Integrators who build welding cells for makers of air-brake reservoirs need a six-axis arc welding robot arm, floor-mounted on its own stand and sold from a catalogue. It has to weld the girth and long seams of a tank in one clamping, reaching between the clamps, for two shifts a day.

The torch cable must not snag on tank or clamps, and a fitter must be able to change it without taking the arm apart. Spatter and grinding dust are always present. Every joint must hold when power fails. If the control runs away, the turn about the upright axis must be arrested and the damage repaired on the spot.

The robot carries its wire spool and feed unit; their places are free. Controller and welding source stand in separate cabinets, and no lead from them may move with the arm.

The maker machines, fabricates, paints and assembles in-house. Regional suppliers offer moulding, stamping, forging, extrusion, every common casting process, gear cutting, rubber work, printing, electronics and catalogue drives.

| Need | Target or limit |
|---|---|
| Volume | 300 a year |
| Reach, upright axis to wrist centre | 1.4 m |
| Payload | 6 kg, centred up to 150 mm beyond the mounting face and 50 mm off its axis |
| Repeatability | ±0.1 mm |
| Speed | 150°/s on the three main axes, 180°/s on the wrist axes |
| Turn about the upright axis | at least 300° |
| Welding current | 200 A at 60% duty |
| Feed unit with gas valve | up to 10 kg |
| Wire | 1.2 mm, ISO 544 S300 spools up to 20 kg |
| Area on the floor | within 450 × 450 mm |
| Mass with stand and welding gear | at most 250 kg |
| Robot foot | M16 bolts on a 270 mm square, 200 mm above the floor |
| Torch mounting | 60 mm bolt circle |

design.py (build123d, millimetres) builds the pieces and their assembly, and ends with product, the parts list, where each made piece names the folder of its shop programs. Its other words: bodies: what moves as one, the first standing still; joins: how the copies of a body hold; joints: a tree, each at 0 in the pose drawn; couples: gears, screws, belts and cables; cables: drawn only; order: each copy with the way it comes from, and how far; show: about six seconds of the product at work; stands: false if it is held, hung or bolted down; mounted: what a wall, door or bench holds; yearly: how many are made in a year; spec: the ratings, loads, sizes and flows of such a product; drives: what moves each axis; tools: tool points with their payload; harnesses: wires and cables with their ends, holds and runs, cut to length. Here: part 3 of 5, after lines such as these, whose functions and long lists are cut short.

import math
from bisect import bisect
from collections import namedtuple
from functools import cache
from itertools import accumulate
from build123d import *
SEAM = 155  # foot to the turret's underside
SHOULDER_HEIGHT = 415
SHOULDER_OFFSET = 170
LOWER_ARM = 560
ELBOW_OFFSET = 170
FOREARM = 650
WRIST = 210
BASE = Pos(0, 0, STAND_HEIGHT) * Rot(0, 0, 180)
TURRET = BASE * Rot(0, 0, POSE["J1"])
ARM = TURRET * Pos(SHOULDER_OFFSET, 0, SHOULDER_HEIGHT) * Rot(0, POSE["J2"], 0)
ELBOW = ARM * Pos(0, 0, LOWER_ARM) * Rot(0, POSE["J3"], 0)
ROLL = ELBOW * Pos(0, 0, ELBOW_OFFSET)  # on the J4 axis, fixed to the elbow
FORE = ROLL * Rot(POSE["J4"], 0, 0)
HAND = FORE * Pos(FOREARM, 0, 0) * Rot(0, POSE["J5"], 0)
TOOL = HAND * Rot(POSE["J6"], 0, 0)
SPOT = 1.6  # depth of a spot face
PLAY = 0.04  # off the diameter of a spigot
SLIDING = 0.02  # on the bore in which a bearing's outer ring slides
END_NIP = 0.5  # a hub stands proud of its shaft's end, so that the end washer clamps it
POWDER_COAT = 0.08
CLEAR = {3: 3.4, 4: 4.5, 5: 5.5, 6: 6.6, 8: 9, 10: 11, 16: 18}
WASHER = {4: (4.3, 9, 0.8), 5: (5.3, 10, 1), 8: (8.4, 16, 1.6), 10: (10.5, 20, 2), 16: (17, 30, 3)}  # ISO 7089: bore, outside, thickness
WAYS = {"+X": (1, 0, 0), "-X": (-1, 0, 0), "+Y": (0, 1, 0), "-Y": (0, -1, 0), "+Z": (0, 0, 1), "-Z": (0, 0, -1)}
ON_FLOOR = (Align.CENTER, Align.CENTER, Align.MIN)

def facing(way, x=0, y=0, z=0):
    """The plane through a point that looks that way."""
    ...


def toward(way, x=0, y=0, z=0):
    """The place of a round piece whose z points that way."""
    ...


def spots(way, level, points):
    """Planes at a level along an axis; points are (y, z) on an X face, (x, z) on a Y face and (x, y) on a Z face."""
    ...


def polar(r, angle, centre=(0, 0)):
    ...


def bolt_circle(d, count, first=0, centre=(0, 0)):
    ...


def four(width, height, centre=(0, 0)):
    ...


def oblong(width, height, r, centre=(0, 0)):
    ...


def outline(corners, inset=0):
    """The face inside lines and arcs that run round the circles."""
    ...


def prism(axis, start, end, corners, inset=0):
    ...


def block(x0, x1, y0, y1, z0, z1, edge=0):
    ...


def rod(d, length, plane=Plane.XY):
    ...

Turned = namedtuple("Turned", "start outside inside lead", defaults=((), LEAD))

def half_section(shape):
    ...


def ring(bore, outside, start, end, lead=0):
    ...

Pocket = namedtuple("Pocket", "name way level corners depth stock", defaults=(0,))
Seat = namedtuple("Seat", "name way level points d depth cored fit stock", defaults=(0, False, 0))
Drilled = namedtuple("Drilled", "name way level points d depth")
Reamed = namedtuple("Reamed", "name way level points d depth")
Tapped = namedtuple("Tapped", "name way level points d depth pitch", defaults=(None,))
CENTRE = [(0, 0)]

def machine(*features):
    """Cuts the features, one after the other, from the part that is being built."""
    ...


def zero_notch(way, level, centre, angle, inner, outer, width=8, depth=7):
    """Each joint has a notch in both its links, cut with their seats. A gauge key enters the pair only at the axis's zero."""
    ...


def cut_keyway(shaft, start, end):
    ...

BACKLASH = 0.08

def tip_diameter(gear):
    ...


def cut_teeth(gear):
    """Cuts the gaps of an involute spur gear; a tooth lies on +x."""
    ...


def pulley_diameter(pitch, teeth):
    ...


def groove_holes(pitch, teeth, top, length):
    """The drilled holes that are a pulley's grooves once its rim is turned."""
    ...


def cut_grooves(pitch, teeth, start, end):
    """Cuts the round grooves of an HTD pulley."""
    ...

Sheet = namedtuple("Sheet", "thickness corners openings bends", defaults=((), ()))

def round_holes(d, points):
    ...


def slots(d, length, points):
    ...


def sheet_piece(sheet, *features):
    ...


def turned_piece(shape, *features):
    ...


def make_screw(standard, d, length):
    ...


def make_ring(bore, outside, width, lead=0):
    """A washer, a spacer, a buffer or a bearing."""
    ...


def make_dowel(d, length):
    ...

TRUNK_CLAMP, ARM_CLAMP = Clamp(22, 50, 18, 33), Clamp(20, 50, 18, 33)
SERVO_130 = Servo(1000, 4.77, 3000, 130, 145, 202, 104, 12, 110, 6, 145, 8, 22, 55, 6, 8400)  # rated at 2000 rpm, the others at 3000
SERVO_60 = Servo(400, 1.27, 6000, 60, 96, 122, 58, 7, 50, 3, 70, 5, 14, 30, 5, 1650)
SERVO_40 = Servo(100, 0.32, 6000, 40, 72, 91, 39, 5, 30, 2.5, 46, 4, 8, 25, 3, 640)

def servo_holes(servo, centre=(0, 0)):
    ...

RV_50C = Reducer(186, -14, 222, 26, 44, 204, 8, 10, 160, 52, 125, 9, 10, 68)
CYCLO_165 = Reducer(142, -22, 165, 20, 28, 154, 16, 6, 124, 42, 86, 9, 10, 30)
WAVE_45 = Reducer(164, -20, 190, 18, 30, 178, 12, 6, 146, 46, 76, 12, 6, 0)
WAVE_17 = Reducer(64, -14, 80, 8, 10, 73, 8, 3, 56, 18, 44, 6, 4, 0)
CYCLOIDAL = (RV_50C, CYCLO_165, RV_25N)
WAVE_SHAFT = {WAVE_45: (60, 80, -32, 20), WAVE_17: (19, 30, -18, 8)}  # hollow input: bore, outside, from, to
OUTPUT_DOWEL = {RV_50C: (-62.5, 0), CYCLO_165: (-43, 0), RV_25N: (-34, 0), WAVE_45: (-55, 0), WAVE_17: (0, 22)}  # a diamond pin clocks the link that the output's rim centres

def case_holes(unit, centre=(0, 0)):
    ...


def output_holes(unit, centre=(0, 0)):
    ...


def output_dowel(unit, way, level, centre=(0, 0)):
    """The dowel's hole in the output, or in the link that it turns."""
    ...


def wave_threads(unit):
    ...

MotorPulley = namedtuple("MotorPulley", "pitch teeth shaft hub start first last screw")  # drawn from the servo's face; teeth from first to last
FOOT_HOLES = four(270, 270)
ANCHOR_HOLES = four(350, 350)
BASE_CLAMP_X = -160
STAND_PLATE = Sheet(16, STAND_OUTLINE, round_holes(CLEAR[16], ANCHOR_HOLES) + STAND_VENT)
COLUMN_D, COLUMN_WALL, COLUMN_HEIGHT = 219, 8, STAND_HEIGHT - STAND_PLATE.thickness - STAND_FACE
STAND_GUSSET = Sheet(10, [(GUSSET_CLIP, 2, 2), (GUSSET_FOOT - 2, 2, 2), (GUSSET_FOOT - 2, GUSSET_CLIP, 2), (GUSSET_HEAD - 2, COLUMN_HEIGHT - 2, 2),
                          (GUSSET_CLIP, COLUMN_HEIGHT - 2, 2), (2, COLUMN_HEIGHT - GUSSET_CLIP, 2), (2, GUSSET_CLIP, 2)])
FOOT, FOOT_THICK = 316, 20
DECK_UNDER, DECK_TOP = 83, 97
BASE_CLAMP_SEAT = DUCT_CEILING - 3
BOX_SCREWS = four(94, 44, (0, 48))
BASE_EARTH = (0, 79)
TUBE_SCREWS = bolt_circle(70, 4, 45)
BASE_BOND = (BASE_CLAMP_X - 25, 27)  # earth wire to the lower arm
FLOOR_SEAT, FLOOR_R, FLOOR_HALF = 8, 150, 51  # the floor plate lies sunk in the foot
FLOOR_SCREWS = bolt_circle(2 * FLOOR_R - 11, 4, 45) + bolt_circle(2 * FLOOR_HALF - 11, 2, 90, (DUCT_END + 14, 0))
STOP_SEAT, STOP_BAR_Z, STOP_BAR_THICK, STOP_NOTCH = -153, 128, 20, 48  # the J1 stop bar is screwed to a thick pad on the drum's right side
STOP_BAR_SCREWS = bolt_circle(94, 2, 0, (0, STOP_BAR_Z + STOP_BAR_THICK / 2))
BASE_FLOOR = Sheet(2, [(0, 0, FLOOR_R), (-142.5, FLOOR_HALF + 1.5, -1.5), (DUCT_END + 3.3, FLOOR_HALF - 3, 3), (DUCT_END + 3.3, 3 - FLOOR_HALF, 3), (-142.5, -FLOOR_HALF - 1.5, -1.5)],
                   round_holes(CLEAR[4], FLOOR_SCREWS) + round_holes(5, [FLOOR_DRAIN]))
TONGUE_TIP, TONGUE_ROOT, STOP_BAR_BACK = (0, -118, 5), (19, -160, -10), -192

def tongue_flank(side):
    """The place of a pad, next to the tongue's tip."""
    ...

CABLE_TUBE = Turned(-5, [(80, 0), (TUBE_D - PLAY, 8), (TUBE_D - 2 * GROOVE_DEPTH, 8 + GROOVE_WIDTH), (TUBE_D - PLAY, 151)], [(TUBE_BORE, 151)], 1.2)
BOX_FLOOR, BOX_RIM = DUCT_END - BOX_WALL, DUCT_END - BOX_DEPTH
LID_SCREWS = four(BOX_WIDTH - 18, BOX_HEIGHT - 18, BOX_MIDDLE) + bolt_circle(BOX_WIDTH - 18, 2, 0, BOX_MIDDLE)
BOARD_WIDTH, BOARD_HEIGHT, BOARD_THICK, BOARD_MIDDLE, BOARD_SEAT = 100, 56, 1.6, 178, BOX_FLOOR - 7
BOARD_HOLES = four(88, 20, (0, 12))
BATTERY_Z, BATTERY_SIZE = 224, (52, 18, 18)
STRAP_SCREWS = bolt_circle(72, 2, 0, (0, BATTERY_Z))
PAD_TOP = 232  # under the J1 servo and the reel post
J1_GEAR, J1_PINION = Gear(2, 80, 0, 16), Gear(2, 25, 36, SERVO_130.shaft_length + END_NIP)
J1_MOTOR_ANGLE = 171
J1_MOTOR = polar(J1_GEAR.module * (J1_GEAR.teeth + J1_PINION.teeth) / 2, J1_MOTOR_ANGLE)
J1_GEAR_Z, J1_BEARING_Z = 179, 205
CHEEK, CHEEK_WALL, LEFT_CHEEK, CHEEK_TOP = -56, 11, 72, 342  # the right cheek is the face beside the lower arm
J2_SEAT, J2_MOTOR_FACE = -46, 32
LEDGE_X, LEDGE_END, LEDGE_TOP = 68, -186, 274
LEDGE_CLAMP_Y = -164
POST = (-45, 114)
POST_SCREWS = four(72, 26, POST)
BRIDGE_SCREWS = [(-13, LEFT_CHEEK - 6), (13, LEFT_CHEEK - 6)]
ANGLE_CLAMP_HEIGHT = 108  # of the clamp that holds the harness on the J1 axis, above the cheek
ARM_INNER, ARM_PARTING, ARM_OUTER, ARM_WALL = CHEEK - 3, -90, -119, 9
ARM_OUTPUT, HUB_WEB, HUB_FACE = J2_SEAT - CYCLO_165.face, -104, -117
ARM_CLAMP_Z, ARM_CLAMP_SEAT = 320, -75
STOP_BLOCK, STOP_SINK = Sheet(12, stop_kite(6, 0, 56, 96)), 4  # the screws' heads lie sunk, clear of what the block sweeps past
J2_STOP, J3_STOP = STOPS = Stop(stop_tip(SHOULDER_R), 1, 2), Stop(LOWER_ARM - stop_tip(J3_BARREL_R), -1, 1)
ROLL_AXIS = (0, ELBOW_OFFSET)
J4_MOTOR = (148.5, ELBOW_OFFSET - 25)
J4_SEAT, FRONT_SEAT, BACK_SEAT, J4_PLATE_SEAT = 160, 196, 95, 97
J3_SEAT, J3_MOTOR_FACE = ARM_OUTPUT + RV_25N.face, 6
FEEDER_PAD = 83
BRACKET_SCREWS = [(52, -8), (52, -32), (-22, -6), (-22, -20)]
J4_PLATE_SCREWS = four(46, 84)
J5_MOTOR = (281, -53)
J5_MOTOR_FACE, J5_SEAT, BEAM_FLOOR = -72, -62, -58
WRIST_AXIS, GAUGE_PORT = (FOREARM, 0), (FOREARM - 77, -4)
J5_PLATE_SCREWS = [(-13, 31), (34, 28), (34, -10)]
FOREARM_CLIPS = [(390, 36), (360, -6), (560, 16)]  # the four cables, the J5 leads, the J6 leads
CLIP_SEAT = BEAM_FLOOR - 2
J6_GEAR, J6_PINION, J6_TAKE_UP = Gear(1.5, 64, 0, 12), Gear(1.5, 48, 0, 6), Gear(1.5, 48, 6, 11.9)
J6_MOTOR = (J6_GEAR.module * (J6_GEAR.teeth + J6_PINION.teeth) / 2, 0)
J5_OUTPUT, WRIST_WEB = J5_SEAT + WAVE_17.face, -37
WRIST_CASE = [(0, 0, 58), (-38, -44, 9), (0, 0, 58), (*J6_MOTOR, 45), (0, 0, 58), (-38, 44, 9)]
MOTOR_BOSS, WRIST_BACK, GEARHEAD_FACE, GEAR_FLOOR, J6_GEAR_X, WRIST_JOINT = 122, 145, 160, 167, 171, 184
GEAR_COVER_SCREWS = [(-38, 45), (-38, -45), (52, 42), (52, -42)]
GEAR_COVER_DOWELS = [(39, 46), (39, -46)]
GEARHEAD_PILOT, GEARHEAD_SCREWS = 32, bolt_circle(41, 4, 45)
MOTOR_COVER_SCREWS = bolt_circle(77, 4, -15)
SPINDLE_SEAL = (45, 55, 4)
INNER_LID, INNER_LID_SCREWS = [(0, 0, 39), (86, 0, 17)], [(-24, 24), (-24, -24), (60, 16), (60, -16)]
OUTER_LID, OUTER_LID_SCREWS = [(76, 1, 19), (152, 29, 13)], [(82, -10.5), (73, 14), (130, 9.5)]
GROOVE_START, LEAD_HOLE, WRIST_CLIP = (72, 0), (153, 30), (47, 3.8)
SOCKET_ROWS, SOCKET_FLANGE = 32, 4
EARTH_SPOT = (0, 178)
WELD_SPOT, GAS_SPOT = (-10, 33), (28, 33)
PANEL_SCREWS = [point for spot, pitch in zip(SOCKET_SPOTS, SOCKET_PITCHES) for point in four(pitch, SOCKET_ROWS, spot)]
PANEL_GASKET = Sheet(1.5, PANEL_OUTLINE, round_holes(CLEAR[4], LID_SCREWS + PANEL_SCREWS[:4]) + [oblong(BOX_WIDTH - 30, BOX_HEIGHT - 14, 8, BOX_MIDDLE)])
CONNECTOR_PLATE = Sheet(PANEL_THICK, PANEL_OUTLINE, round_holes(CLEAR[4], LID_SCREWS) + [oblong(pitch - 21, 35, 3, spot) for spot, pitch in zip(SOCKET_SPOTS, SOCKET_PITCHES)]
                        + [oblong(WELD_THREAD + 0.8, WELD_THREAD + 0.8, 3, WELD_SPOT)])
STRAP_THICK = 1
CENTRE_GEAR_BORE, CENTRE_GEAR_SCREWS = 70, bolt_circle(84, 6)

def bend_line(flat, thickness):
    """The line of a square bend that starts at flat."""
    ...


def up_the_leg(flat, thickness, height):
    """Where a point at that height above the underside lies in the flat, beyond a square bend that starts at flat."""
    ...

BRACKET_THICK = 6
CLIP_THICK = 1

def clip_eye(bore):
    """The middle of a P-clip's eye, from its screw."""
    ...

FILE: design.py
def make_p_clip(bore):
    with BuildPart() as clip:
        add(block(-5, 5, clip_eye(bore)[1], 5, 0, CLIP_THICK))
        with Locations(clip_eye(bore)):
            Cylinder(bore / 2 + CLIP_THICK - 0.1, 10, rotation=(0, 90, 0))
            Cylinder(bore / 2, 10, rotation=(0, 90, 0), mode=Mode.SUBTRACT)
        Cylinder(CLEAR[4] / 2, 4, mode=Mode.SUBTRACT)
    return clip.part


# ================================================================ J4 and J5 belt stages
J4_TEETH, J5_TEETH = 60, 40
J4_MOTOR_PULLEY, J5_MOTOR_PULLEY = MotorPulley(5, 30, 14, 30, 8, 19.5, 36.5, 4), MotorPulley(3, 25, 8, 16, 3.6, 9, 19, 3)
J4_PULLEY = Turned(-2, [(pulley_diameter(5, J4_TEETH), 18)], [(WAVE_SHAFT[WAVE_45][1], 0), (WAVE_SHAFT[WAVE_45][0], 18)], 0.3)
J5_RIM, J5_TRACK = 43, (0.5, 11.5)  # across the two flanges; between them, with the belt in the middle
J5_PULLEY = Turned(-2, [(J5_RIM, J5_TRACK[0]), (pulley_diameter(3, J5_TEETH), J5_TRACK[1])], [(WAVE_SHAFT[WAVE_17][1], 0), (WAVE_SHAFT[WAVE_17][0], J5_TRACK[1])], 0.3)
J5_PULLEY_FLANGE = Sheet(1, [(0, 0, J5_RIM / 2)], round_holes(3.2, wave_threads(WAVE_17).points) + round_holes(WAVE_SHAFT[WAVE_17][0], CENTRE))
J4_PULLEY_CUTS = [Seat("screw heads", "+Z", 18, wave_threads(WAVE_45).points, 7.5, 5), Drilled("screws", "+Z", 13, wave_threads(WAVE_45).points, CLEAR[4], 14)]
J5_PULLEY_CUTS = [Drilled("screws", "+Z", J5_TRACK[1], wave_threads(WAVE_17).points, CLEAR[3], 12.5)]
J4_MOTOR_PLATE = Sheet(6, oblong(68, 102, 13), slots(CLEAR[5], 5, J4_PLATE_SCREWS) + round_holes(SERVO_60.pilot + 0.3, CENTRE))
J5_MOTOR_PLATE = Sheet(4, [(-17, -17, 4.5), (38, -12, 6), (38, 30, 6), (-14, 32, 7)], slots(CLEAR[4], 3, J5_PLATE_SCREWS) + round_holes(SERVO_40.pilot + 0.3, CENTRE))
J4_MOTOR_PLATE_CUTS = [Tapped("servo screws", "+Z", 6, servo_holes(SERVO_60), 5, 8)]
J5_MOTOR_PLATE_CUTS = [Tapped("servo screws", "+Z", 4, servo_holes(SERVO_40), 4, 6)]
BORE_LINER = Turned(0, [(65.8, 3), (59.9, 24), (58, 121)], [(54, 121)])
WRIST_SLEEVE, SLEEVE_LIP = Turned(0, [(25.8, 2), (18.9, 10), (17.5, 58)], [(13, 58)], 0.3), 1.6


def make_j4_pulley():
    with BuildPart() as pulley:
        revolve(half_section(J4_PULLEY), Axis.Z)
        machine(*J4_PULLEY_CUTS)
        cut_grooves(J4_MOTOR_PULLEY.pitch, J4_TEETH, J4_PULLEY.start, J4_PULLEY.outside[-1][1])
    return pulley.part


def make_j5_pulley():
    return turned_piece(J5_PULLEY, *J5_PULLEY_CUTS, groove_holes(J5_MOTOR_PULLEY.pitch, J5_TEETH, J5_TRACK[1], J5_TRACK[1] - J5_TRACK[0]))


def make_j5_pulley_flange():
    return sheet_piece(J5_PULLEY_FLANGE)


def make_j4_motor_plate():
    return sheet_piece(J4_MOTOR_PLATE, *J4_MOTOR_PLATE_CUTS)


def make_j5_motor_plate():
    return sheet_piece(J5_MOTOR_PLATE, *J5_MOTOR_PLATE_CUTS)


def make_bore_liner():
    return turned_piece(BORE_LINER)


def make_wrist_sleeve():
    """Keeps the wrist cable off the fast hollow shaft; both its mouths are rounded."""
    (bore, length), = WRIST_SLEEVE.inside
    with BuildPart() as sleeve:
        revolve(half_section(WRIST_SLEEVE._replace(inside=())), Axis.Z)
        Cylinder(bore / 2, length, align=ON_FLOOR, mode=Mode.SUBTRACT)
        fillet(sleeve.edges().filter_by(GeomType.CIRCLE).group_by(SortBy.RADIUS)[0], SLEEVE_LIP)
    return sleeve.part


# ================================================================ J6
# The gear room is packed with stiff grease; liquid sealant closes its flat joints and screws
CROSSED_ROLLER = (60, 76, 8)  # RA6008
FLANGE_D, FLANGE_BORE, FLANGE_SEAL = 70, 40, (70, 80, 5)
GEAR_COVER_THICK, RETAINER_THICK = 11, 8
BEARING_NIP = 0.2  # the outer ring stands proud of its seat, so that the retainer clamps it
TIMING_CIRCLE, TIMING_ANGLE = 52, 45  # the timing hole of each half of the pinion lies under the middle of a tooth
PINION_TURN = 45 + 180 / J6_PINION.teeth  # with J6 at zero
J6_GREASE = bolt_circle(TIMING_CIRCLE, 2, PINION_TURN + TIMING_ANGLE, J6_MOTOR)  # fill and vent; the timing pin is drawn through the first
BEARING_FRONT = WRIST_JOINT + GEAR_COVER_THICK + BEARING_NIP
BEARING_BACK = BEARING_FRONT - CROSSED_ROLLER[2]
SPINDLE_SCREWS, TOOL_SCREWS, TOOL_DOWEL, RETAINER_SCREWS = bolt_circle(51, 6, 30), bolt_circle(60, 6), polar(30, 15), bolt_circle(90, 6, 30)
GEAR_COVER_CUTS = [
    Seat("bearing seat", "+Z", GEAR_COVER_THICK, CENTRE, CROSSED_ROLLER[1], CROSSED_ROLLER[2] - BEARING_NIP, fit=True),
    Seat("hub way", "+Z", BEARING_BACK - WRIST_JOINT, CENTRE, 71, 4),
    Seat("screw heads", "+Z", GEAR_COVER_THICK, GEAR_COVER_SCREWS, 8, 4),
    Drilled("screws", "+Z", 7, GEAR_COVER_SCREWS, CLEAR[4], 7.5),
    Reamed("dowels", "+Z", GEAR_COVER_THICK, GEAR_COVER_DOWELS, 4, 11.5),
    Tapped("retainer screws", "+Z", GEAR_COVER_THICK, RETAINER_SCREWS, 3, 7.5),
    Tapped("grease ports", "+Z", GEAR_COVER_THICK, J6_GREASE, 4, 12.5),
    Seat("room for the pinion's screws", "-Z", 0, [J6_MOTOR], 38, 5.5),
]
RETAINER = Turned(0, [(100, RETAINER_THICK)], [(71.5, 3), (FLANGE_SEAL[1], RETAINER_THICK)])
RETAINER_CUTS = [Seat("screw heads", "+Z", RETAINER_THICK, RETAINER_SCREWS, 6.5, 4), Drilled("screws", "+Z", 4, RETAINER_SCREWS, CLEAR[3], 5), zero_notch("+Z", RETAINER_THICK, (0, 0), 180, 47, 52, depth=2.5)]
TOOL_FLANGE = Turned(-29, [(CROSSED_ROLLER[0], BEARING_FRONT - WRIST), (65, -13), (FLANGE_D, 0)], [(FLANGE_BORE, 0)])
TOOL_FLANGE_CUTS = [Seat("screw heads", "+Z", 0, SPINDLE_SCREWS, 7.5, 8), Drilled("gear screws", "+Z", -8, SPINDLE_SCREWS, CLEAR[4], 22),
                    Tapped("tool screws", "+Z", 0, TOOL_SCREWS, 4, 8.5), Reamed("tool dowel", "+Z", 0, [TOOL_DOWEL], 4, 5)]
J6_GEAR_HUB = BEARING_BACK - J6_GEAR_X
J6_GEAR_BLANK = Turned(-10, [(SPINDLE_SEAL[0], 0), (tip_diameter(J6_GEAR), J6_GEAR.end), (66, J6_GEAR_HUB)], [(FLANGE_BORE, 9.8), (CROSSED_ROLLER[0] + PLAY, J6_GEAR_HUB)])
J6_GEAR_CUTS = [Tapped("screws", "+Z", 9.8, SPINDLE_SCREWS, 4, 11.5)]
GEARHEAD_LENGTH, GEARHEAD_FLANGE, GEARHEAD_SPIGOT = 50, J6_GEAR_X - GEARHEAD_FACE, 10
PINION_SCREWS = bolt_circle(19, 6)  # into the gearhead's output flange: they hold 50 N m by friction, and the peak is 22.5
# The pinion is split. Each spring bears with one end in a pocket of the fixed half and with the other in a pocket of the take-up gear, and each pocket
# runs on past the spring's other end. Four springs of 54 N so spread the teeth against both flanks with 4.9 N m: no play up to 6.5 N m at the flange.
# The springs are laid in free where the pockets cover each other; the take-up gear is wound back 12 degrees, and a 3 mm pin holds the teeth in line until they mesh
PINION_HUB, SPRING_CIRCLE = 28, 45
SPRING_WIRE, SPRING_D, SPRING_COILS, SPRING_FREE, SPRING_FITTED = 1, 6, 6, 16, 12
TAKE_UP_TURN = math.degrees(2 * BACKLASH / (J6_PINION.module * J6_PINION.teeth))  # of each half, from the middle of the gap to its flank
POCKET_WIDTH, POCKET_LENGTH = SPRING_D + 3.4, SPRING_FREE + 1.5
POCKET_SHIFT = (POCKET_LENGTH - SPRING_FITTED + SPRING_CIRCLE * math.radians(TAKE_UP_TURN)) / 2
J6_PINION_BLANK = Turned(0, [(tip_diameter(J6_PINION), J6_PINION.end), (PINION_HUB - 0.03, J6_GEAR.end)], [(GEARHEAD_SPIGOT, J6_GEAR.end)], 0.3)
J6_TAKE_UP_BLANK = Turned(J6_TAKE_UP.start, [(tip_diameter(J6_TAKE_UP), J6_TAKE_UP.end)], [(PINION_HUB, J6_TAKE_UP.end)], 0.5)

J6_PINION_CUTS, J6_TAKE_UP_CUTS = (
    [*(Pocket("spring pocket", way, J6_PINION.end, oblong(*(POCKET_WIDTH, POCKET_LENGTH)[::(-1) ** k], 1.6, polar(side * POCKET_SHIFT, 90 * k + 90, middle)), SPRING_D / 2 + 0.1)
       for k, middle in enumerate(bolt_circle(SPRING_CIRCLE, 4))),
     Reamed("timing hole", way, J6_PINION.end, [polar(TIMING_CIRCLE / 2, TIMING_ANGLE)], 3, 6.5)] for way, side in (("+Z", 1), ("-Z", -1)))
J6_PINION_CUTS += [Drilled("screws", "+Z", J6_GEAR.end, PINION_SCREWS, CLEAR[4], J6_GEAR.end + 0.5)]
J6_PINION_WASHER = Sheet(1.5, [(0, 0, 17.5)], round_holes(CLEAR[4], PINION_SCREWS))
MOTOR_COVER, MOTOR_COVER_NOSE = Turned(0, [(86, 6), (62, 114)], [(57, 110), (0, 114)], 1), 5
MOTOR_COVER_CUTS = [Drilled("screws", "-Z", 0, MOTOR_COVER_SCREWS, CLEAR[3], 7)]
WRIST_INNER_LID = Sheet(1.5, INNER_LID, round_holes(CLEAR[3], INNER_LID_SCREWS))
WRIST_OUTER_LID = Sheet(1.5, OUTER_LID, round_holes(CLEAR[3], OUTER_LID_SCREWS))
GEARHEAD_THREADS = [Tapped("face", "+Z", 0, GEARHEAD_SCREWS, 3, 7), Tapped("servo", "-Z", -GEARHEAD_LENGTH, servo_holes(SERVO_40), 4, 8.5)]
GEARHEAD_END = Tapped("output flange", "+Z", GEARHEAD_FLANGE, PINION_SCREWS, 4, 8)


def make_gear_cover():
    with BuildPart() as cover:
        extrude(outline(WRIST_CASE), GEAR_COVER_THICK, dir=(0, 0, 1))
        machine(*GEAR_COVER_CUTS)
    return cover.part


def make_bearing_retainer():
    return turned_piece(RETAINER, *RETAINER_CUTS)


def make_tool_flange():
    return turned_piece(TOOL_FLANGE, *TOOL_FLANGE_CUTS)


def make_j6_gear():
    with BuildPart() as gear:
        revolve(half_section(J6_GEAR_BLANK), Axis.Z)
        machine(*J6_GEAR_CUTS)
        cut_teeth(J6_GEAR)
    return gear.part


def make_j6_pinion():
    with BuildPart() as pinion:
        revolve(half_section(J6_PINION_BLANK), Axis.Z)
        machine(*J6_PINION_CUTS)
        cut_teeth(J6_PINION)
    return pinion.part


def make_j6_take_up_gear():
    with BuildPart() as gear:
        revolve(half_section(J6_TAKE_UP_BLANK), Axis.Z)
        machine(*J6_TAKE_UP_CUTS)
        cut_teeth(J6_TAKE_UP)
    return gear.part


def make_take_up_spring():
    """Lies half in a pocket of each gear."""
    return make_ring(SPRING_D - 2 * SPRING_WIRE, SPRING_D, SPRING_FITTED)


def make_j6_pinion_washer():
    """Keeps the take-up gear on the hub, with 0.1 of end play."""
    return sheet_piece(J6_PINION_WASHER)


def make_motor_cover():
    (_, foot), (d, top) = MOTOR_COVER.outside
    with BuildPart() as cover:
        Cylinder(d / 2, top, align=ON_FLOOR)
        fillet(cover.edges().sort_by(Axis.Z)[-1], MOTOR_COVER_NOSE)
        Cylinder(d, foot, align=ON_FLOOR)
        revolve(half_section(MOTOR_COVER), Axis.Z, mode=Mode.INTERSECT)
        machine(*MOTOR_COVER_CUTS)
    return cover.part


def make_wrist_inner_lid():
    return sheet_piece(WRIST_INNER_LID)


def make_wrist_outer_lid():
    return sheet_piece(WRIST_OUTER_LID)


def make_gearhead_case():
    with BuildPart() as case:
        add(prism("Z", -GEARHEAD_LENGTH, 12 - GEARHEAD_LENGTH, oblong(40, 40, 2.5)))
        revolve(half_section(Turned(11 - GEARHEAD_LENGTH, [(39, -24), (50, 0), (GEARHEAD_PILOT - PLAY, 4)])), Axis.Z)
        revolve(half_section(Turned(-GEARHEAD_LENGTH, [(SERVO_40.pilot, -10), (27.06, 4)], lead=0)), Axis.Z, mode=Mode.SUBTRACT)
        machine(*GEARHEAD_THREADS)
    return case.part


def make_gearhead_output():
    """The output flange, with a spigot on which the pinion slides."""
    return turned_piece(Turned(-21, [(29, -10.1), (27, GEARHEAD_FLANGE), (GEARHEAD_SPIGOT - SLIDING, GEARHEAD_FLANGE + 5)], lead=0.3), GEARHEAD_END)


def make_gearhead_input():
    with BuildPart() as sun:
        revolve(half_section(Turned(4, [(20, 28.5)], [(SERVO_40.shaft + 0.02, SERVO_40.shaft_length), (0, 28.5)])), Axis.Z)
        cut_keyway(SERVO_40.shaft, 4, SERVO_40.shaft_length)
    return sun.part


# ================================================================ torch, along z from the tool flange's face
MOUNT_FACE, SENSOR_END, HOLDER_END = 17, 108, 205
SENSOR_SCREWS = bolt_circle(72, 4, 45)
SENSOR_BACK, SENSOR_PILOT = MOUNT_FACE - 4, 42
CUFF_D, CUFF_BORE, CUFF_BACK, CUFF_FLAT, CUFF_SCREW_Z, CUFF_SCREW = 38, 30.5, -40, 17.5, 6.5, 25  # the torch cable's end
POWER_PIN, POWER_PIN_END, SENSOR_PINS = 14, SENSOR_BACK + 30, [(-13, -3.5), (-13, 3.5)]
TORCH_MOUNT = Turned(-4, [(86, MOUNT_FACE)], [(FLANGE_D + PLAY, 0), (CUFF_D, SENSOR_BACK - 0.2), (SENSOR_PILOT, MOUNT_FACE)], 1)
TORCH_MOUNT_CUTS = [Seat("screw heads", "+Z", MOUNT_FACE, TOOL_SCREWS, 7.5, 8), Drilled("screws", "+Z", 9, TOOL_SCREWS, CLEAR[4], 10),
                    Reamed("dowel", "+Z", MOUNT_FACE, [TOOL_DOWEL], 4, 18), Tapped("sensor screws", "+Z", MOUNT_FACE, SENSOR_SCREWS, 4, 9),
                    zero_notch("+Z", MOUNT_FACE, (0, 0), 180, 43, 46, depth=10)]
CUFF_THREADS = [Tapped("cuff screw", way, side * TORCH_MOUNT.outside[0][0] / 2, [(0, CUFF_SCREW_Z)], 6, 27) for way, side in (("+Y", 1), ("-Y", -1))]
NECK_D, NECK_STRAIGHT, NECK_RADIUS, NECK_ANGLE, NECK_TAIL = 17, 38, 90, 22, 40
NOZZLE_LENGTH, STICK_OUT = 68, 12
NECK_BEND_END = Pos(NECK_RADIUS, 0, HOLDER_END + NECK_STRAIGHT) * Rot(0, NECK_ANGLE, 0) * Pos(-NECK_RADIUS, 0, 0)
NECK_END = NECK_BEND_END * Pos(0, 0, NECK_TAIL)
NECK_SWING = -50


def make_torch_mount():
    return turned_piece(TORCH_MOUNT, *TORCH_MOUNT_CUTS, *CUFF_THREADS)


def make_cable_cuff():
    """A steel sleeve, swaged on the jacket round an insulated power pin and two control pins. The mount's screws bear in its two sunk flats, so no twist or pull reaches the pins."""
    with BuildPart() as cuff:
        revolve(half_section(Turned(CUFF_BACK, [(CUFF_D - 0.1, SENSOR_BACK - 0.5), (POWER_PIN, POWER_PIN_END)], [(CUFF_BORE, 0), (5, POWER_PIN_END)], 1)), Axis.Z)
        add([rod(2, 8, facing("+Z", *pin, SENSOR_BACK - 1)) for pin in SENSOR_PINS])
        add([block(-10, 10, CUFF_FLAT, CUFF_D, CUFF_SCREW_Z - 3.2, CUFF_SCREW_Z + 3.2).rotate(Axis.Z, angle) for angle in (0, 180)], mode=Mode.SUBTRACT)
    return cuff.part


def make_shock_sensor():
    """It is pushed over the cable's pins: a sprung contact band and a gas seal take the power pin."""
    outside = [(SENSOR_PILOT - PLAY, MOUNT_FACE), (82, MOUNT_FACE + 5), (63, 62), (60, 65), (63, SENSOR_END - 6), (56, SENSOR_END)]
    with BuildPart() as sensor:
        revolve(half_section(Turned(SENSOR_BACK, outside, [(POWER_PIN, POWER_PIN_END + 1), (6, SENSOR_END - 20), (30, SENSOR_END)], 1)), Axis.Z)
        add([Rot(0, 0, angle) * toward("+X", 31, 0, z) * make_screw("ISO7380", 5, 6) for z in (48, 76) for angle in range(0, 360, 90)])  # the screws of its shell
        add([Rot(0, 0, heading((0, 0), screw)) * prism("X", 26, 33, oblong(16, 26, 3, (0, MOUNT_FACE + 24))) for screw in SENSOR_SCREWS], mode=Mode.SUBTRACT)  # recesses in the shell
        machine(Drilled("screws", "+Z", MOUNT_FACE + 5, SENSOR_SCREWS, CLEAR[4], 5), Drilled("contacts", "-Z", SENSOR_BACK, SENSOR_PINS, 2, 8))
    return sensor.part


def make_torch_body():
    outside = [(30, SENSOR_END), (50, 118), (56, 138), (46, 146), (52, 176), (40, 184), (28, 190), (35, HOLDER_END)]
    return turned_piece(Turned(SENSOR_END - 20, outside, [(6, HOLDER_END - 20), (NECK_D, HOLDER_END)], 1))


def make_torch_neck():
    with BuildPart() as neck:
        with BuildLine():
            straight = Line((0, 0, HOLDER_END - 20), (0, 0, HOLDER_END + NECK_STRAIGHT))
            TangentArc(straight @ 1, NECK_BEND_END.position, tangent=(0, 0, 1))
            Line(NECK_BEND_END.position, NECK_END.position)
        with BuildSketch(Plane.XY.offset(HOLDER_END - 20)):
            Circle(NECK_D / 2)
            Circle(3, mode=Mode.SUBTRACT)
        sweep()
    return neck.part


def make_gas_nozzle():
    with BuildPart() as nozzle:
        with BuildSketch(Plane.XZ):
            Polygon((NECK_D / 2, -20), (12, -20), (12, 28), (8.5, NOZZLE_LENGTH - 20), (7, NOZZLE_LENGTH - 20), (NECK_D / 2, 28), align=None)
        revolve(axis=Axis.Z)
    return nozzle.part


def make_contact_tip():
    """Diffuser and contact tip, with the wire's end."""
    shape = Turned(-8, [(6, 0), (12, 20), (8, NOZZLE_LENGTH - 21), (WIRE_D, NOZZLE_LENGTH - 20 + STICK_OUT)], lead=0.2)
    return turned_piece(shape, Drilled("gas way", "-Z", shape.start, CENTRE, 4, 24), Drilled("gas holes", "+X", 6, [(0, 13)], 3, 12))


# ================================================================ wire feeder, on the J4 axis above the elbow
FEEDER_FOOT = FEEDER_PAD + BRACKET_THICK - ELBOW_OFFSET
FEEDER_BACK, FEEDER_FRONT, SOCKET_END, PLUG_END = -154, -14, 16, 52
FEEDER_SCREWS = four(94, 84, (-93, 8))[:3]  # the fourth corner lies under the gear case
FEEDER_SOCKET = (-56, 20, FEEDER_FOOT + 17)
WELD_LUG, GAS_NIPPLE, SHOCK_SOCKET = (-4, 34, -8), (-6, 30, 10), (-5, -8, -26)  # on the torch socket
GAS_SPIGOT, CONTROL_PINS, CONTACT_BLOCK = (8, 7), [(-10.5, -3.5), (-10.5, 3.5)], [(-10.5, -3.5, 3), (-10.5, 3.5, 3)]  # Euro central connector
FEED_MOTOR = (-14, 84)
WIRE_D, ROLL_D, FEED_PINION_D = 1.2, 30, 18
FEED_ROLLS, FEED_PINION = four(44, ROLL_D + 0.2, (-84, 0)), (-84, -25.5)
BRACKET_FLAT = 154
BRACKET_EAR = 166  # with the arm leaning back, the wall's ear passes inside the reel's guide arm
WALL_FACE = -BRACKET_FLAT - BRACKET_THICK
ELBOW_CLAMP = (66, -120)
VALVE_SPOT, VALVE_SCREWS = (125, 150), bolt_circle(26, 2, 90)
TIE_SPOT, TIE_SCREW, TIE_FOOT, TIE_HEIGHT = (64, 20), -11, 4, 9


def on_wall(y, z, r):
    """A circle on the feeder bracket's upright wall, in its flat."""
    return (up_the_leg(BRACKET_FLAT, BRACKET_THICK, z - FEEDER_PAD), -y, r)


FEEDER_BRACKET = Sheet(
    BRACKET_THICK,
    [(-83, -24, 6), (14, -36, -6), (28, -53, 6), on_wall(65, 104, -6), on_wall(140, 128, 8), on_wall(BRACKET_EAR, 220, 8), on_wall(22, 220, 8), on_wall(6, 158, -8),
     on_wall(-33, 142, 8), (-43, 47, -6), (-39, 96, -10), (-47, 116, 6), (-47, 131, 6), (-85, 131, 6)],
    round_holes(CLEAR[6], [(-x, -y) for x, y in BRACKET_SCREWS]),
    [(bend_line(BRACKET_FLAT, BRACKET_THICK), 90)])
FEEDER_BRACKET_CUTS = [
    Tapped("feeder and clamp screws", "+Z", BRACKET_THICK, [(-x, -y) for x, y in FEEDER_SCREWS + bolt_circle(ARM_CLAMP.pitch, 2, 0, ELBOW_CLAMP)], 6, 8.5),
    Tapped("tie mount screw", "+Z", BRACKET_THICK, [(-TIE_SPOT[0], -TIE_SPOT[1] - TIE_SCREW)], 4, 8),
    Tapped("valve screws", "+X", BRACKET_THICK - WALL_FACE, [(-VALVE_SPOT[0], VALVE_SPOT[1] + v - FEEDER_PAD) for _, v in VALVE_SCREWS], 4, 8)]


def make_feeder_bracket():
    return sheet_piece(FEEDER_BRACKET, *FEEDER_BRACKET_CUTS)


def make_tie_mount():
    """A saddle that keeps the harness off the bracket."""
    with BuildPart() as mount:
        add([prism("Z", 0, TIE_FOOT, oblong(16, 24, 2, (0, -6))), prism("Z", 0, TIE_HEIGHT, oblong(16, 12, 2))])
        add(block(-8, 8, -3, 3, TIE_FOOT, TIE_HEIGHT - 2.5), mode=Mode.SUBTRACT)
        machine(Drilled("screw", "+Z", TIE_FOOT, [(0, TIE_SCREW)], CLEAR[4], TIE_FOOT))
    return mount.part


def make_feeder_body():
    """The insulating drive plate with its foot, wire guides and pressure knob."""
    with BuildPart() as body:
        add(prism("Z", FEEDER_FOOT, FEEDER_FOOT + 8, oblong(112, 98, 6, (-93, 8))))
        add(prism("Y", -28, -8, [(-140, -68, 8), (-46, -68, 8), (-22, -30, 8), (-22, 46, 8), (-144, 46, 8)]))
        add([block(x, x + 16, -10, 18, -22, 22, 2) for x in (FEEDER_BACK, FEEDER_FRONT - 16)])
        add([block(-146, -50, -10, 14, 34, 46, 2), prism("X", FEEDER_SOCKET[0] - 22, FEEDER_SOCKET[0], oblong(18, 20, 2, FEEDER_SOCKET[1:]))])
        add([rod(8, 40, facing("+Z", -138, 6, 40)), rod(22, 24, facing("+Z", -138, 6, 66))])
        add(rod(5, 160, facing("+X", FEEDER_BACK)), mode=Mode.SUBTRACT)
        machine(Drilled("screws", "+Z", FEEDER_FOOT + 8, FEEDER_SCREWS, CLEAR[6], 8), Drilled("journals", "+Y", -8, FEED_ROLLS, 10, 11), Drilled("drive", "+Y", -8, [FEED_PINION], 10, 20))
    return body.part


def make_feed_motor():
    """The pancake motor that turns the rolls."""
    with BuildPart() as motor:
        add(prism("Y", -28, 16, [(*FEED_MOTOR, 54)]))
        add(prism("Y", 16, 24, [(*FEED_MOTOR, 40)]))
        add([prism("Y", -20, 10, [(*polar(54, angle, FEED_MOTOR), 7)]) for angle in (-10, 70, 150)])
        add(block(-160, FEEDER_FRONT + 3, -28, 50, 0, 56), mode=Mode.SUBTRACT)
    return motor.part


def make_feed_gear_case():
    with BuildPart() as case:
        add([prism("Y", -42, -28, [(-84, 0, 34), (*FEED_MOTOR, 36)]), prism("Y", -46, -28, [(*FEED_MOTOR, 39)])])
    return case.part


def make_feed_roll():
    """A grooved roll; the teeth that gear it to its neighbours are left out."""
    return turned_piece(Turned(-10, [(10 - PLAY, 0.1), (ROLL_D, 7), (ROLL_D + 0.2 - WIRE_D, 9), (ROLL_D, 14), (14, 22)]))


def make_feed_pinion():
    return turned_piece(Turned(-19.9, [(10 - PLAY, 0.1), (FEED_PINION_D, 6)]))


def make_feeder_lid():
    with BuildPart() as lid:
        add(block(FEEDER_BACK + 17, FEEDER_FRONT - 17, -20, 42, -38, 33, 8))
        add(block(FEEDER_BACK + 19, FEEDER_FRONT - 19, -30, 40, -36, 31, 6), mode=Mode.SUBTRACT)
        split(bisect_by=Plane.XZ.offset(8), keep=Keep.BOTTOM)
        add(rod(5, 160, facing("+X", FEEDER_BACK)), mode=Mode.SUBTRACT)
    return lid.part


@cache
def make_torch_socket():
    """Brass core of the Euro central socket, with the lug for the welding lead and the gas nipple."""
    with BuildPart() as socket:
        add(rod(33, SOCKET_END - FEEDER_FRONT, facing("+X", FEEDER_FRONT)))
        add([rod(d, y, facing("+Y", x, 0, z)) for d, (x, y, z) in ((15, WELD_LUG), (8, GAS_NIPPLE))])
        add([rod(5, 40, facing("+X", FEEDER_FRONT)), rod(3, 24, facing("-Y", *GAS_NIPPLE))], mode=Mode.SUBTRACT)
        add([rod(10, 12, facing("-X", SOCKET_END)), rod(5, 24, facing("-X", SOCKET_END, *GAS_SPIGOT))], mode=Mode.SUBTRACT)
        add(contact_block(), mode=Mode.SUBTRACT)
    return socket.part


def contact_block():
    return prism("X", FEEDER_FRONT, SOCKET_END, CONTACT_BLOCK) + block(FEEDER_FRONT, 0, -18, -10, -3, 3)


def make_socket_housing():
    """Insulates core, lug and nipple all round, and carries the two contacts of the shock sensor's loop."""
    with BuildPart() as housing:
        add([rod(40, 19.5, facing("+X", FEEDER_FRONT)), prism("Z", SHOCK_SOCKET[2], -10, oblong(16, 16, 2, SHOCK_SOCKET[:2]))])
        add([rod(d + 3.5, y + 8, facing("+Y", x, 0, z)) for d, (x, y, z) in ((15, WELD_LUG), (8, GAS_NIPPLE))])
        add([rod(d, y + 8, facing("+Y", x, 0, z)) for d, (x, y, z) in ((15, WELD_LUG), (8, GAS_NIPPLE))], mode=Mode.SUBTRACT)
        add(rod(33, SOCKET_END - FEEDER_FRONT, facing("+X", FEEDER_FRONT)), mode=Mode.SUBTRACT)
        add(contact_block())
        machine(Drilled("contacts", "+X", SOCKET_END, CONTROL_PINS, 2, 9))
    return housing.part


def make_torch_plug():
    """Euro central plug: the current spigot round the liner, the gas spigot and two insulated control pins. It is pushed in, and does not turn."""
    with BuildPart() as plug:
        revolve(half_section(Turned(-11, [(10 - PLAY, 0), (30, 4), (26, 9), (38, PLUG_END - SOCKET_END)], [(5, PLUG_END - SOCKET_END)])), Axis.Z)
        add([rod(d, 8, facing("-Z", *point)) for d, point in ((5 - PLAY, GAS_SPIGOT), *((2, pin) for pin in CONTROL_PINS))])
    return plug.part


def make_union_nut():
    return turned_piece(Turned(-10, [(44, 8)], [(33, 4), (26.2, 8)]))


def make_feeder_inlet():
    return turned_piece(Turned(0, [(18, 26), (15, 70)], [(4, 70)], 1))


def make_gas_valve():
    """Solenoid valve: the gas runs along x, the coil stands on z."""
    with BuildPart() as valve:
        add([prism("Z", 0, 3, oblong(20, 36, 4)), block(-15, 15, -8, 8, 2, 20, 1), block(-14, 14, -8.5, 8.5, 19, 50, 3), rod(10, 50, facing("+X", -25, 0, 12))])
        add(rod(3, 50, facing("+X", -25, 0, 12)), mode=Mode.SUBTRACT)
        machine(Drilled("screws", "+Z", 3, VALVE_SCREWS, CLEAR[4], 3))
    return valve.part


# ================================================================ wire reel, along z from the middle of its post
REEL_HEIGHT = 505
POST_SECTION, POST_WALL, POST_FOOT_THICK = (50, 40), 3, 8
POST_HEIGHT = REEL_HEIGHT + 30 - PAD_TOP - POST_FOOT_THICK
POST_FOOT = Sheet(POST_FOOT_THICK, oblong(96, 50, 5), round_holes(CLEAR[8], [(x - POST[0], y - POST[1]) for x, y in POST_SCREWS]) + round_holes(10, CENTRE))
POST_CUTS = [Drilled("spindle", "+Y", POST_SECTION[1] / 2, [(0, POST_HEIGHT - 30)], 25, POST_SECTION[1] + 1)]
GUIDE_ARM_Z, REEL_Z, REEL_WIDTH, REEL_D, REEL_CORE, REEL_BORE, COIL_D = 80, 97, 103, 270, 110, 52, 164
SPINDLE_END = REEL_Z + REEL_WIDTH
# The hub takes every ISO 544 S300 spool: bore 50.5 to 53, width 100 to 103, 305 across at most, driving hole 10 at 44.5 from the axis
HUB_D, HUB_THREAD_START, DRIVE_PIN = 50.2, REEL_Z + 96, (44.5, 0)
REEL_SPINDLE = Turned(-24, [(24.8, GUIDE_ARM_Z), (20 - PLAY, SPINDLE_END - END_NIP)], lead=1)
REEL_SPINDLE_CUTS = [Tapped("hub screw", "+Z", SPINDLE_END - END_NIP, CENTRE, 8, 18)]
GUARD_D, GUARD_DEPTH, GUARD_WALL, GUARD_EDGE, GUARD_DRAFT = 325, 110, 1.7, 10, 3  # 311 inside at the hub's flange
GUARD_Z, GUARD_CIRCLE = GUIDE_ARM_Z + BRACKET_THICK + POWDER_COAT, 50
GUARD_SCREWS = bolt_circle(GUARD_CIRCLE, 3)
WIRE_WAY, WIRE_WAY_ANGLE = 76, -39  # clears the wire from any turn of a full or an empty reel
GUIDE_ANGLE, GUIDE_FLAT, GUIDE_OFFSET, GUIDE_HEIGHT = 221, 200, -COIL_D / 2, REEL_Z + REEL_WIDTH / 2 - GUIDE_ARM_Z
GUIDE_END = up_the_leg(GUIDE_FLAT, BRACKET_THICK, GUIDE_HEIGHT)
GUIDE_ARM = Sheet(BRACKET_THICK, [(0, 0, 36), (160, GUIDE_OFFSET, 15), (GUIDE_END, GUIDE_OFFSET, 15), (175, GUIDE_OFFSET + 35, -20)], round_holes(20.3, CENTRE),
                  [(bend_line(GUIDE_FLAT, BRACKET_THICK), 90)])
GUIDE_ARM_CUTS = [Tapped("guard screws", "+Z", BRACKET_THICK, bolt_circle(GUARD_CIRCLE, 3, WIRE_WAY_ANGLE), 5, 8), Tapped("conduit coupling", "+X", GUIDE_FLAT + 2 * BRACKET_THICK, [(GUIDE_OFFSET, GUIDE_HEIGHT)], 12, 8.5, 1)]
GUARD_CUTS = [Drilled("spindle", "-Z", 0, CENTRE, 25, 3), Drilled("screws", "-Z", 0, GUARD_SCREWS, 6, 3),
              Seat("wire way", "+X", GUARD_D / 2, [(0, GUIDE_HEIGHT - BRACKET_THICK)], WIRE_WAY, 12)]


def make_post_foot():
    return sheet_piece(POST_FOOT)


def make_reel_post():
    with BuildPart() as post:
        with BuildSketch():
            RectangleRounded(*POST_SECTION, 2 * POST_WALL)
            RectangleRounded(*(side - 2 * POST_WALL for side in POST_SECTION), POST_WALL, mode=Mode.SUBTRACT)
        extrude(amount=POST_HEIGHT)
        machine(*POST_CUTS)
    return post.part


def make_reel_spindle():
    return turned_piece(REEL_SPINDLE, *REEL_SPINDLE_CUTS)


def make_guide_arm():
    return sheet_piece(GUIDE_ARM, *GUIDE_ARM_CUTS)


def guard_drum(wall, depth=GUARD_DEPTH):
    """The reel guard's outside, or its inside if a wall is given."""
    lean = math.tan(math.radians(GUARD_DRAFT))
    small = GUARD_D / 2 - lean * GUARD_DEPTH - wall
    with BuildPart() as drum:
        with Locations((0, 0, wall)):
            Cone(small + lean * wall, small + lean * depth, depth - wall, align=ON_FLOOR)
        fillet(drum.edges().group_by(Axis.Z)[0], GUARD_EDGE - wall)
    return drum.part


def make_reel_guard():
    with BuildPart() as guard:
        add(guard_drum(0))
        add(guard_drum(GUARD_WALL), mode=Mode.SUBTRACT)
        machine(*GUARD_CUTS)
    return guard.part


def make_reel():
    """Plastic D270 reel with ribbed cheeks; bore and width are those of the ISO 544 S300."""
    with BuildPart() as reel:
        add([ring(REEL_BORE, REEL_CORE, 0, REEL_WIDTH / 2), ring(REEL_CORE - 2, REEL_D, 3, 6), ring(REEL_D - 7, REEL_D, 0, 4)])
        add([block(REEL_CORE / 2 - 1, REEL_D / 2 - 2, -1, 1, 0.5, 4).rotate(Axis.Z, 12 * k) for k in range(30)])
        add(rod(10, 25, facing("+Z", *DRIVE_PIN)), mode=Mode.SUBTRACT)
        mirror(about=Plane.XY.offset(REEL_WIDTH / 2))
    return reel.part


def make_hub_sleeve():
    """The fixed part of the reel hub, with its drag disc."""
    return turned_piece(Turned(GUIDE_ARM_Z + BRACKET_THICK, [(24, REEL_Z), (40, REEL_Z + 6), (30, SPINDLE_END)], [(20, SPINDLE_END)]))


def make_reel_hub():
    inside = [(24.1, REEL_Z), (40.1, REEL_Z + 6), (30.1, SPINDLE_END + 14)]
    with BuildPart() as hub:
        revolve(half_section(Turned(REEL_Z - 4, [(108, REEL_Z), (HUB_D, HUB_THREAD_START), (48, SPINDLE_END + 14)], inside)), Axis.Z)
        add(Pos(*DRIVE_PIN, REEL_Z - 1) * make_dowel(9, 16))
    return hub.part


def make_reel_nut():
    with BuildPart() as nut:
        revolve(half_section(Turned(0, [(106, 4), (64, 14)], [(48, 14)], 1)), Axis.Z)
        add([block(30, 50, -2.5, 2.5, 3, 12, 1).rotate(Axis.Z, 60 * k) for k in range(6)])
    return nut.part


def make_conduit_coupling():
    """The wire enters by a flared ceramic eye."""
    with BuildPart() as coupling:
        revolve(half_section(Turned(-6, [(12, 0), (19, 8), (24, 30), (17, 60)], [(4, 60)], 1)), Axis.Z)
        with Locations((0, 0, -6)):
            Cone(4.5, 2, 5, align=ON_FLOOR, mode=Mode.SUBTRACT)
    return coupling.part


# ================================================================ the work: a brake reservoir in its cradle
CAN_D, CAN_LENGTH, CAN_HEIGHT = 130, 220, 150


def make_reservoir():
    with BuildPart() as can:
        Cylinder(CAN_D / 2, CAN_LENGTH, rotation=(0, 90, 0))
        fillet(can.edges().filter_by(GeomType.CIRCLE), 8)
        Cylinder(CAN_D / 2 - 3, CAN_LENGTH - 6, rotation=(0, 90, 0), mode=Mode.SUBTRACT)
        machine(Drilled("ports", "-X", -CAN_LENGTH / 2, [(0, 0), (0, 36)], 16, 5))
    return can.part


def make_cradle():
    with BuildPart() as cradle:
        add(prism("Z", 0, 8, oblong(180, 130, 8)))
        add([block(x - 4, x + 4, -50, 50, 0, CAN_HEIGHT - 44) for x in (-65, 65)])
        add(rod(CAN_D, CAN_LENGTH, facing("+X", -CAN_LENGTH / 2, 0, CAN_HEIGHT)), mode=Mode.SUBTRACT)
    return cradle.part


# ================================================================ places
def at(frame, *point):
    return [round(v, 3) for v in (frame * Pos(*point)).position] if point else at(frame, 0, 0, 0)


def along(frame, way="+Z"):
    return [round(v, 6) for v in ((frame * Pos(*WAYS.get(way, way))).position - frame.position).normalized()]


def rise(z):
    return Pos(0, 0, z)


def turn(angle):
    return Rot(0, 0, angle)


def heading(start, end):
    return math.degrees(math.atan2(end[1] - start[1], end[0] - start[0]))


def behind_base(x):
    """A plane of the connector box, seen from behind."""
    return BASE * toward("-X", x) * turn(180)


def shells(clamp_place):
    """The lower and the upper shell of a cable clamp."""
    return [clamp_place * Rot(0, 180, 0), clamp_place]


def output_pin(unit):
    """The place of a diamond pin, relieved toward the axis. It is pressed into a cycloidal unit's carrier, but into the link on a strain wave unit, which no anvil can back."""
    mouth = Pos(*OUTPUT_DOWEL[unit], unit.face) * turn(heading((0, 0), OUTPUT_DOWEL[unit]))
    return mouth * toward("+Z" if unit in CYCLOIDAL else "-Z") * rise(-output_dowel(unit, "+Z", unit.face).depth)


PANEL = behind_base(BOX_RIM - 0.8 * PANEL_GASKET.thickness)  # the gasket is squeezed by a fifth
PANEL_FACE = PANEL * rise(CONNECTOR_PLATE.thickness)
BOARD_PLACE = behind_base(BOARD_SEAT) * Pos(0, BOARD_MIDDLE)
BATTERY_PLACE = behind_base(BOARD_SEAT) * Pos(0, BATTERY_Z)
J1_CASE, J1_CARRIER = (link * toward("-Z", z=SEAM) for link in (TURRET * turn(J1_MOTOR_ANGLE), BASE))
J1_SLEEVE = TURRET * turn(J1_MOTOR_ANGLE)
J1_SERVO = TURRET * toward("-Z", *J1_MOTOR, PAD_TOP) * turn(180)
J1_ROTOR = J1_SERVO * turn(180 - J1_MOTOR_ANGLE)
J2_CASE, J2_CARRIER = TURRET * toward("-Y", SHOULDER_OFFSET, J2_SEAT, SHOULDER_HEIGHT), ARM * toward("-Y", y=J2_SEAT)
J2_SERVO = J2_CASE * rise(J2_SEAT - J2_MOTOR_FACE) * turn(90)
J3_CASE, J3_CARRIER = ELBOW * toward("-Y", y=J3_SEAT), ARM * toward("-Y", 0, J3_SEAT, LOWER_ARM)
J3_SERVO = ELBOW * toward("-Y", y=J3_MOTOR_FACE) * turn(-90)
J4_CASE, J4_FLANGE = (link * toward("+X", J4_SEAT) for link in (ROLL, FORE))
J4_WHEEL = ROLL * toward("-X", J4_SEAT + WAVE_SHAFT[WAVE_45][2])
J4_SERVO = ELBOW * toward("+X", J4_PLATE_SEAT - J4_MOTOR_PLATE.thickness, *J4_MOTOR) * turn(180)
J4_BELT = ROLL * toward("+X", J4_PLATE_SEAT - J4_MOTOR_PLATE.thickness + (J4_MOTOR_PULLEY.first + J4_MOTOR_PULLEY.last) / 2) * turn(heading(ROLL_AXIS, J4_MOTOR))
J5_CASE, J5_FLANGE = FORE * toward("+Y", FOREARM, J5_SEAT), HAND * toward("+Y", y=J5_SEAT)
J5_WHEEL = FORE * toward("-Y", FOREARM, J5_SEAT + WAVE_SHAFT[WAVE_17][2])
J5_SERVO = FORE * toward("-Y", J5_MOTOR[0], J5_MOTOR_FACE, J5_MOTOR[1])
J5_BELT = FORE * toward("-Y", FOREARM, J5_MOTOR_FACE - (J5_MOTOR_PULLEY.first + J5_MOTOR_PULLEY.last) / 2) * turn(heading(WRIST_AXIS, J5_MOTOR))
GEARHEAD = HAND * toward("+X", GEARHEAD_FACE, *J6_MOTOR)
J6_SHAFT = GEARHEAD * turn(PINION_TURN - TAKE_UP_TURN)
J6_PINION_PLACE = J6_SHAFT * rise(GEARHEAD_FLANGE)
SPRING_PLACES = [J6_PINION_PLACE * turn(TAKE_UP_TURN + 90 * k) * toward("+Y", SPRING_CIRCLE / 2, -SPRING_FITTED / 2, J6_PINION.end) for k in range(4)]
J6_SERVO = GEARHEAD * rise(-GEARHEAD_LENGTH)
GEAR_COVER, RETAINER_PLACE = HAND * toward("+X", WRIST_JOINT), HAND * toward("+X", BEARING_FRONT)
MOTOR_COVER_PLACE = HAND * toward("-X", MOTOR_BOSS, *J6_MOTOR)
FLANGE = TOOL * toward("+X", WRIST)
CUFF_SCREW_PLACES = [FLANGE * turn(angle) * toward("+Y", 0, CUFF_FLAT + CUFF_SCREW, CUFF_SCREW_Z) for angle in (0, 180)]
NECK = FLANGE * turn(NECK_SWING)
WIRE_TIP = at(NECK * NECK_END, 0, 0, NOZZLE_LENGTH - 20 + STICK_OUT)
HUBS = [ARM * toward("-Y", 0, HUB_FACE, z) for z in (0, LOWER_ARM)]
STOP_PLACES = [ARM * toward("+Y", 0, ARM_INNER + k * STOP_BLOCK.thickness, stop.tip) * turn(90 + 90 * stop.way) for stop in STOPS for k in range(stop.layers)]
OUTPUT_PINS = [frame * output_pin(unit) for unit, frame in zip(OUTPUT_DOWEL, (J1_CARRIER, J2_CARRIER, J3_CARRIER, J4_FLANGE, J5_FLANGE))]
TOOL_PIN = FLANGE * Pos(*TOOL_DOWEL, -TOOL_FLANGE_CUTS[-1].depth) * turn(heading((0, 0), TOOL_DOWEL))  # clocks the tool that the flange's rim centres
STOP_BAR_PLACE = BASE * rise(STOP_BAR_Z)
STOP_PAD_PLACES = [STOP_BAR_PLACE * tongue_flank(side) for side in (1, -1)]

GUSSET_PLACES = [turn(heading((0, 0), anchor)) * toward("-Y", COLUMN_D / 2, STAND_GUSSET.thickness / 2, STAND_PLATE.thickness) for anchor in ANCHOR_HOLES]
WELD_SOCKET, GAS_UNION = (PANEL_FACE * Pos(*spot) for spot in (WELD_SPOT, GAS_SPOT))
HATCH = ARM * toward("-Y", 0, ARM_OUTER + SPOT, ARM_CLAMP_Z)
BASE_CLAMP_PLACE = BASE * toward("-Z", BASE_CLAMP_X, 0, BASE_CLAMP_SEAT - TRUNK_CLAMP.half) * turn(90)
MOTOR_CLAMP_PLACE = TURRET * toward("-Y", 0, 0, CHEEK_TOP + ANGLE_CLAMP_HEIGHT)
LEDGE_CLAMP_PLACE = TURRET * Pos(LEDGE_X, LEDGE_CLAMP_Y, LEDGE_TOP + ARM_CLAMP.half)
ARM_CLAMP_PLACE = ARM * toward("-Y", 0, ARM_CLAMP_SEAT - ARM_CLAMP.half, ARM_CLAMP_Z)
ELBOW_CLAMP_PLACE = ELBOW * Pos(*ELBOW_CLAMP, FEEDER_PAD + BRACKET_THICK + ARM_CLAMP.half)
FOREARM_CLIP_PLACE, *LEAD_CLIP_PLACES = *(FORE * toward("-Y", x, CLIP_SEAT, z) for x, z in FOREARM_CLIPS), HAND * toward("+Y", WRIST_CLIP[0], WRIST_WEB, WRIST_CLIP[1]) * turn(180)
FOREARM_CLIP_BORE, LEAD_CLIP_BORE = 9, 4
BRACKET_PLACE = ELBOW * rise(FEEDER_PAD) * turn(180)
FEED_PINION_PLACE, *ROLL_PLACES = (ROLL * plane.location for plane in spots("+Y", -8, [FEED_PINION, *FEED_ROLLS]))
TIE_PLACE = ELBOW * Pos(*TIE_SPOT, FEEDER_PAD + BRACKET_THICK)
VALVE_PLACE = ELBOW * toward("+X", WALL_FACE, *VALVE_SPOT)
REEL = TURRET * toward("+Y", *POST, REEL_HEIGHT) * turn(GUIDE_ANGLE)
GUARD_PLACE = REEL * rise(GUARD_Z) * turn(WIRE_WAY_ANGLE)
COUPLING_PLACE = REEL * toward("+X", GUIDE_FLAT + 2 * BRACKET_THICK, GUIDE_OFFSET, GUIDE_ARM_Z + GUIDE_HEIGHT)
WORK = Pos(round(WIRE_TIP[0]) + 85, round(WIRE_TIP[1]), 0)

# ================================================================ screws: what each set holds, on which body, and where its heads bear
# Cap screws are of class 12.9; every screw and set screw goes in with medium thread locker
Screws = namedtuple("Screws", "body standard d length places")


def caps(body, d, length, frame, way, level, points):
    return Screws(body, "ISO4762", d, length, [frame * plane.location for plane in spots(way, level, points)])


def buttons(*where):
    return caps(*where)._replace(standard="ISO7380")


def case_screws(body, unit, length, frame):
    return caps(body, unit.screw, length, frame, "+Z", unit.thick, case_holes(unit))


def servo_screws(body, servo, length, frame):
    return caps(body, servo.screw, length, frame, "-Z", -servo.flange, servo_holes(servo))


def clamp_screws(body, clamp, length, frame):
    return caps(body, 6, length, frame, "+Z", clamp.half, bolt_circle(clamp.pitch, 2))


SCREWS = {
    "Foot bolt": caps("base", 16, 40, BASE, "+Z", FOOT_THICK - SPOT + WASHER[16][2], FOOT_HOLES),
    "J1 carrier screw": caps("base", 10, 35, BASE, "-Z", DECK_UNDER, output_holes(RV_50C)),
    "Tube screw": caps("base", 5, 12, BASE, "-Z", DECK_UNDER + CABLE_TUBE.start, TUBE_SCREWS),
    "Base clamp screw": clamp_screws("base", TRUNK_CLAMP, 45, BASE_CLAMP_PLACE),
    "Stop bar screw": caps("base", 10, 60, BASE, "-Y", STOP_BAR_BACK, STOP_BAR_SCREWS),
    "Base bond screw": caps("base", 4, 8, BASE, "-Z", BASE_CLAMP_SEAT, [BASE_BOND]),
    "Floor screw": buttons("base", 4, 8, BASE, "-Z", FLOOR_SEAT - BASE_FLOOR.thickness, FLOOR_SCREWS),
    "Box screw": caps("base", 6, 16, BASE, "-X", BOX_FLOOR + SPOT, BOX_SCREWS),
    "Base earth screw": caps("base", 6, 16, BASE, "-X", BOX_FLOOR + SPOT, [BASE_EARTH]),
    "Board screw": buttons("base", 4, 8, BOARD_PLACE, "+Z", BOARD_THICK, BOARD_HOLES),
    "Strap screw": buttons("base", 4, 8, BASE, "-X", BOARD_SEAT - STRAP_THICK, STRAP_SCREWS),
    "Panel screw": buttons("base", 4, 12, PANEL_FACE, "+Z", 0, LID_SCREWS),
    "Socket screw": caps("base", 4, 8, PANEL_FACE, "+Z", SOCKET_FLANGE, PANEL_SCREWS),
    "Earth screw": buttons("base", 4, 6, PANEL, "-Z", 0, [EARTH_SPOT]),
    "J1 case screw": case_screws("turret", RV_50C, 40, J1_CASE),
    "J1 servo screw": servo_screws("turret", SERVO_130, 25, J1_SERVO),
    "J2 case screw": case_screws("turret", CYCLO_165, 30, J2_CASE),
    "J2 servo screw": servo_screws("turret", SERVO_130, 25, J2_SERVO),
    "Angle screw": caps("turret", 5, 14, TURRET, "+Z", CHEEK_TOP + BRACKET_THICK, BRIDGE_SCREWS),
    "Motor clamp screw": clamp_screws("turret", TRUNK_CLAMP, 50, MOTOR_CLAMP_PLACE),
    "Ledge clamp screw": clamp_screws("turret", ARM_CLAMP, 45, LEDGE_CLAMP_PLACE),
    "Post screw": caps("turret", 8, 20, TURRET, "+Z", PAD_TOP + POST_FOOT_THICK, POST_SCREWS),
    "Guard screw": buttons("turret", 5, 8, GUARD_PLACE, "+Z", GUARD_WALL, GUARD_SCREWS),
    "Hub screw": caps("turret", 8, 16, REEL, "+Z", SPINDLE_END + 2, CENTRE),
    "Centre gear screw": caps("J1 sleeve", 5, 25, J1_SLEEVE, "+Z", J1_GEAR_Z + J1_GEAR.end, CENTRE_GEAR_SCREWS),
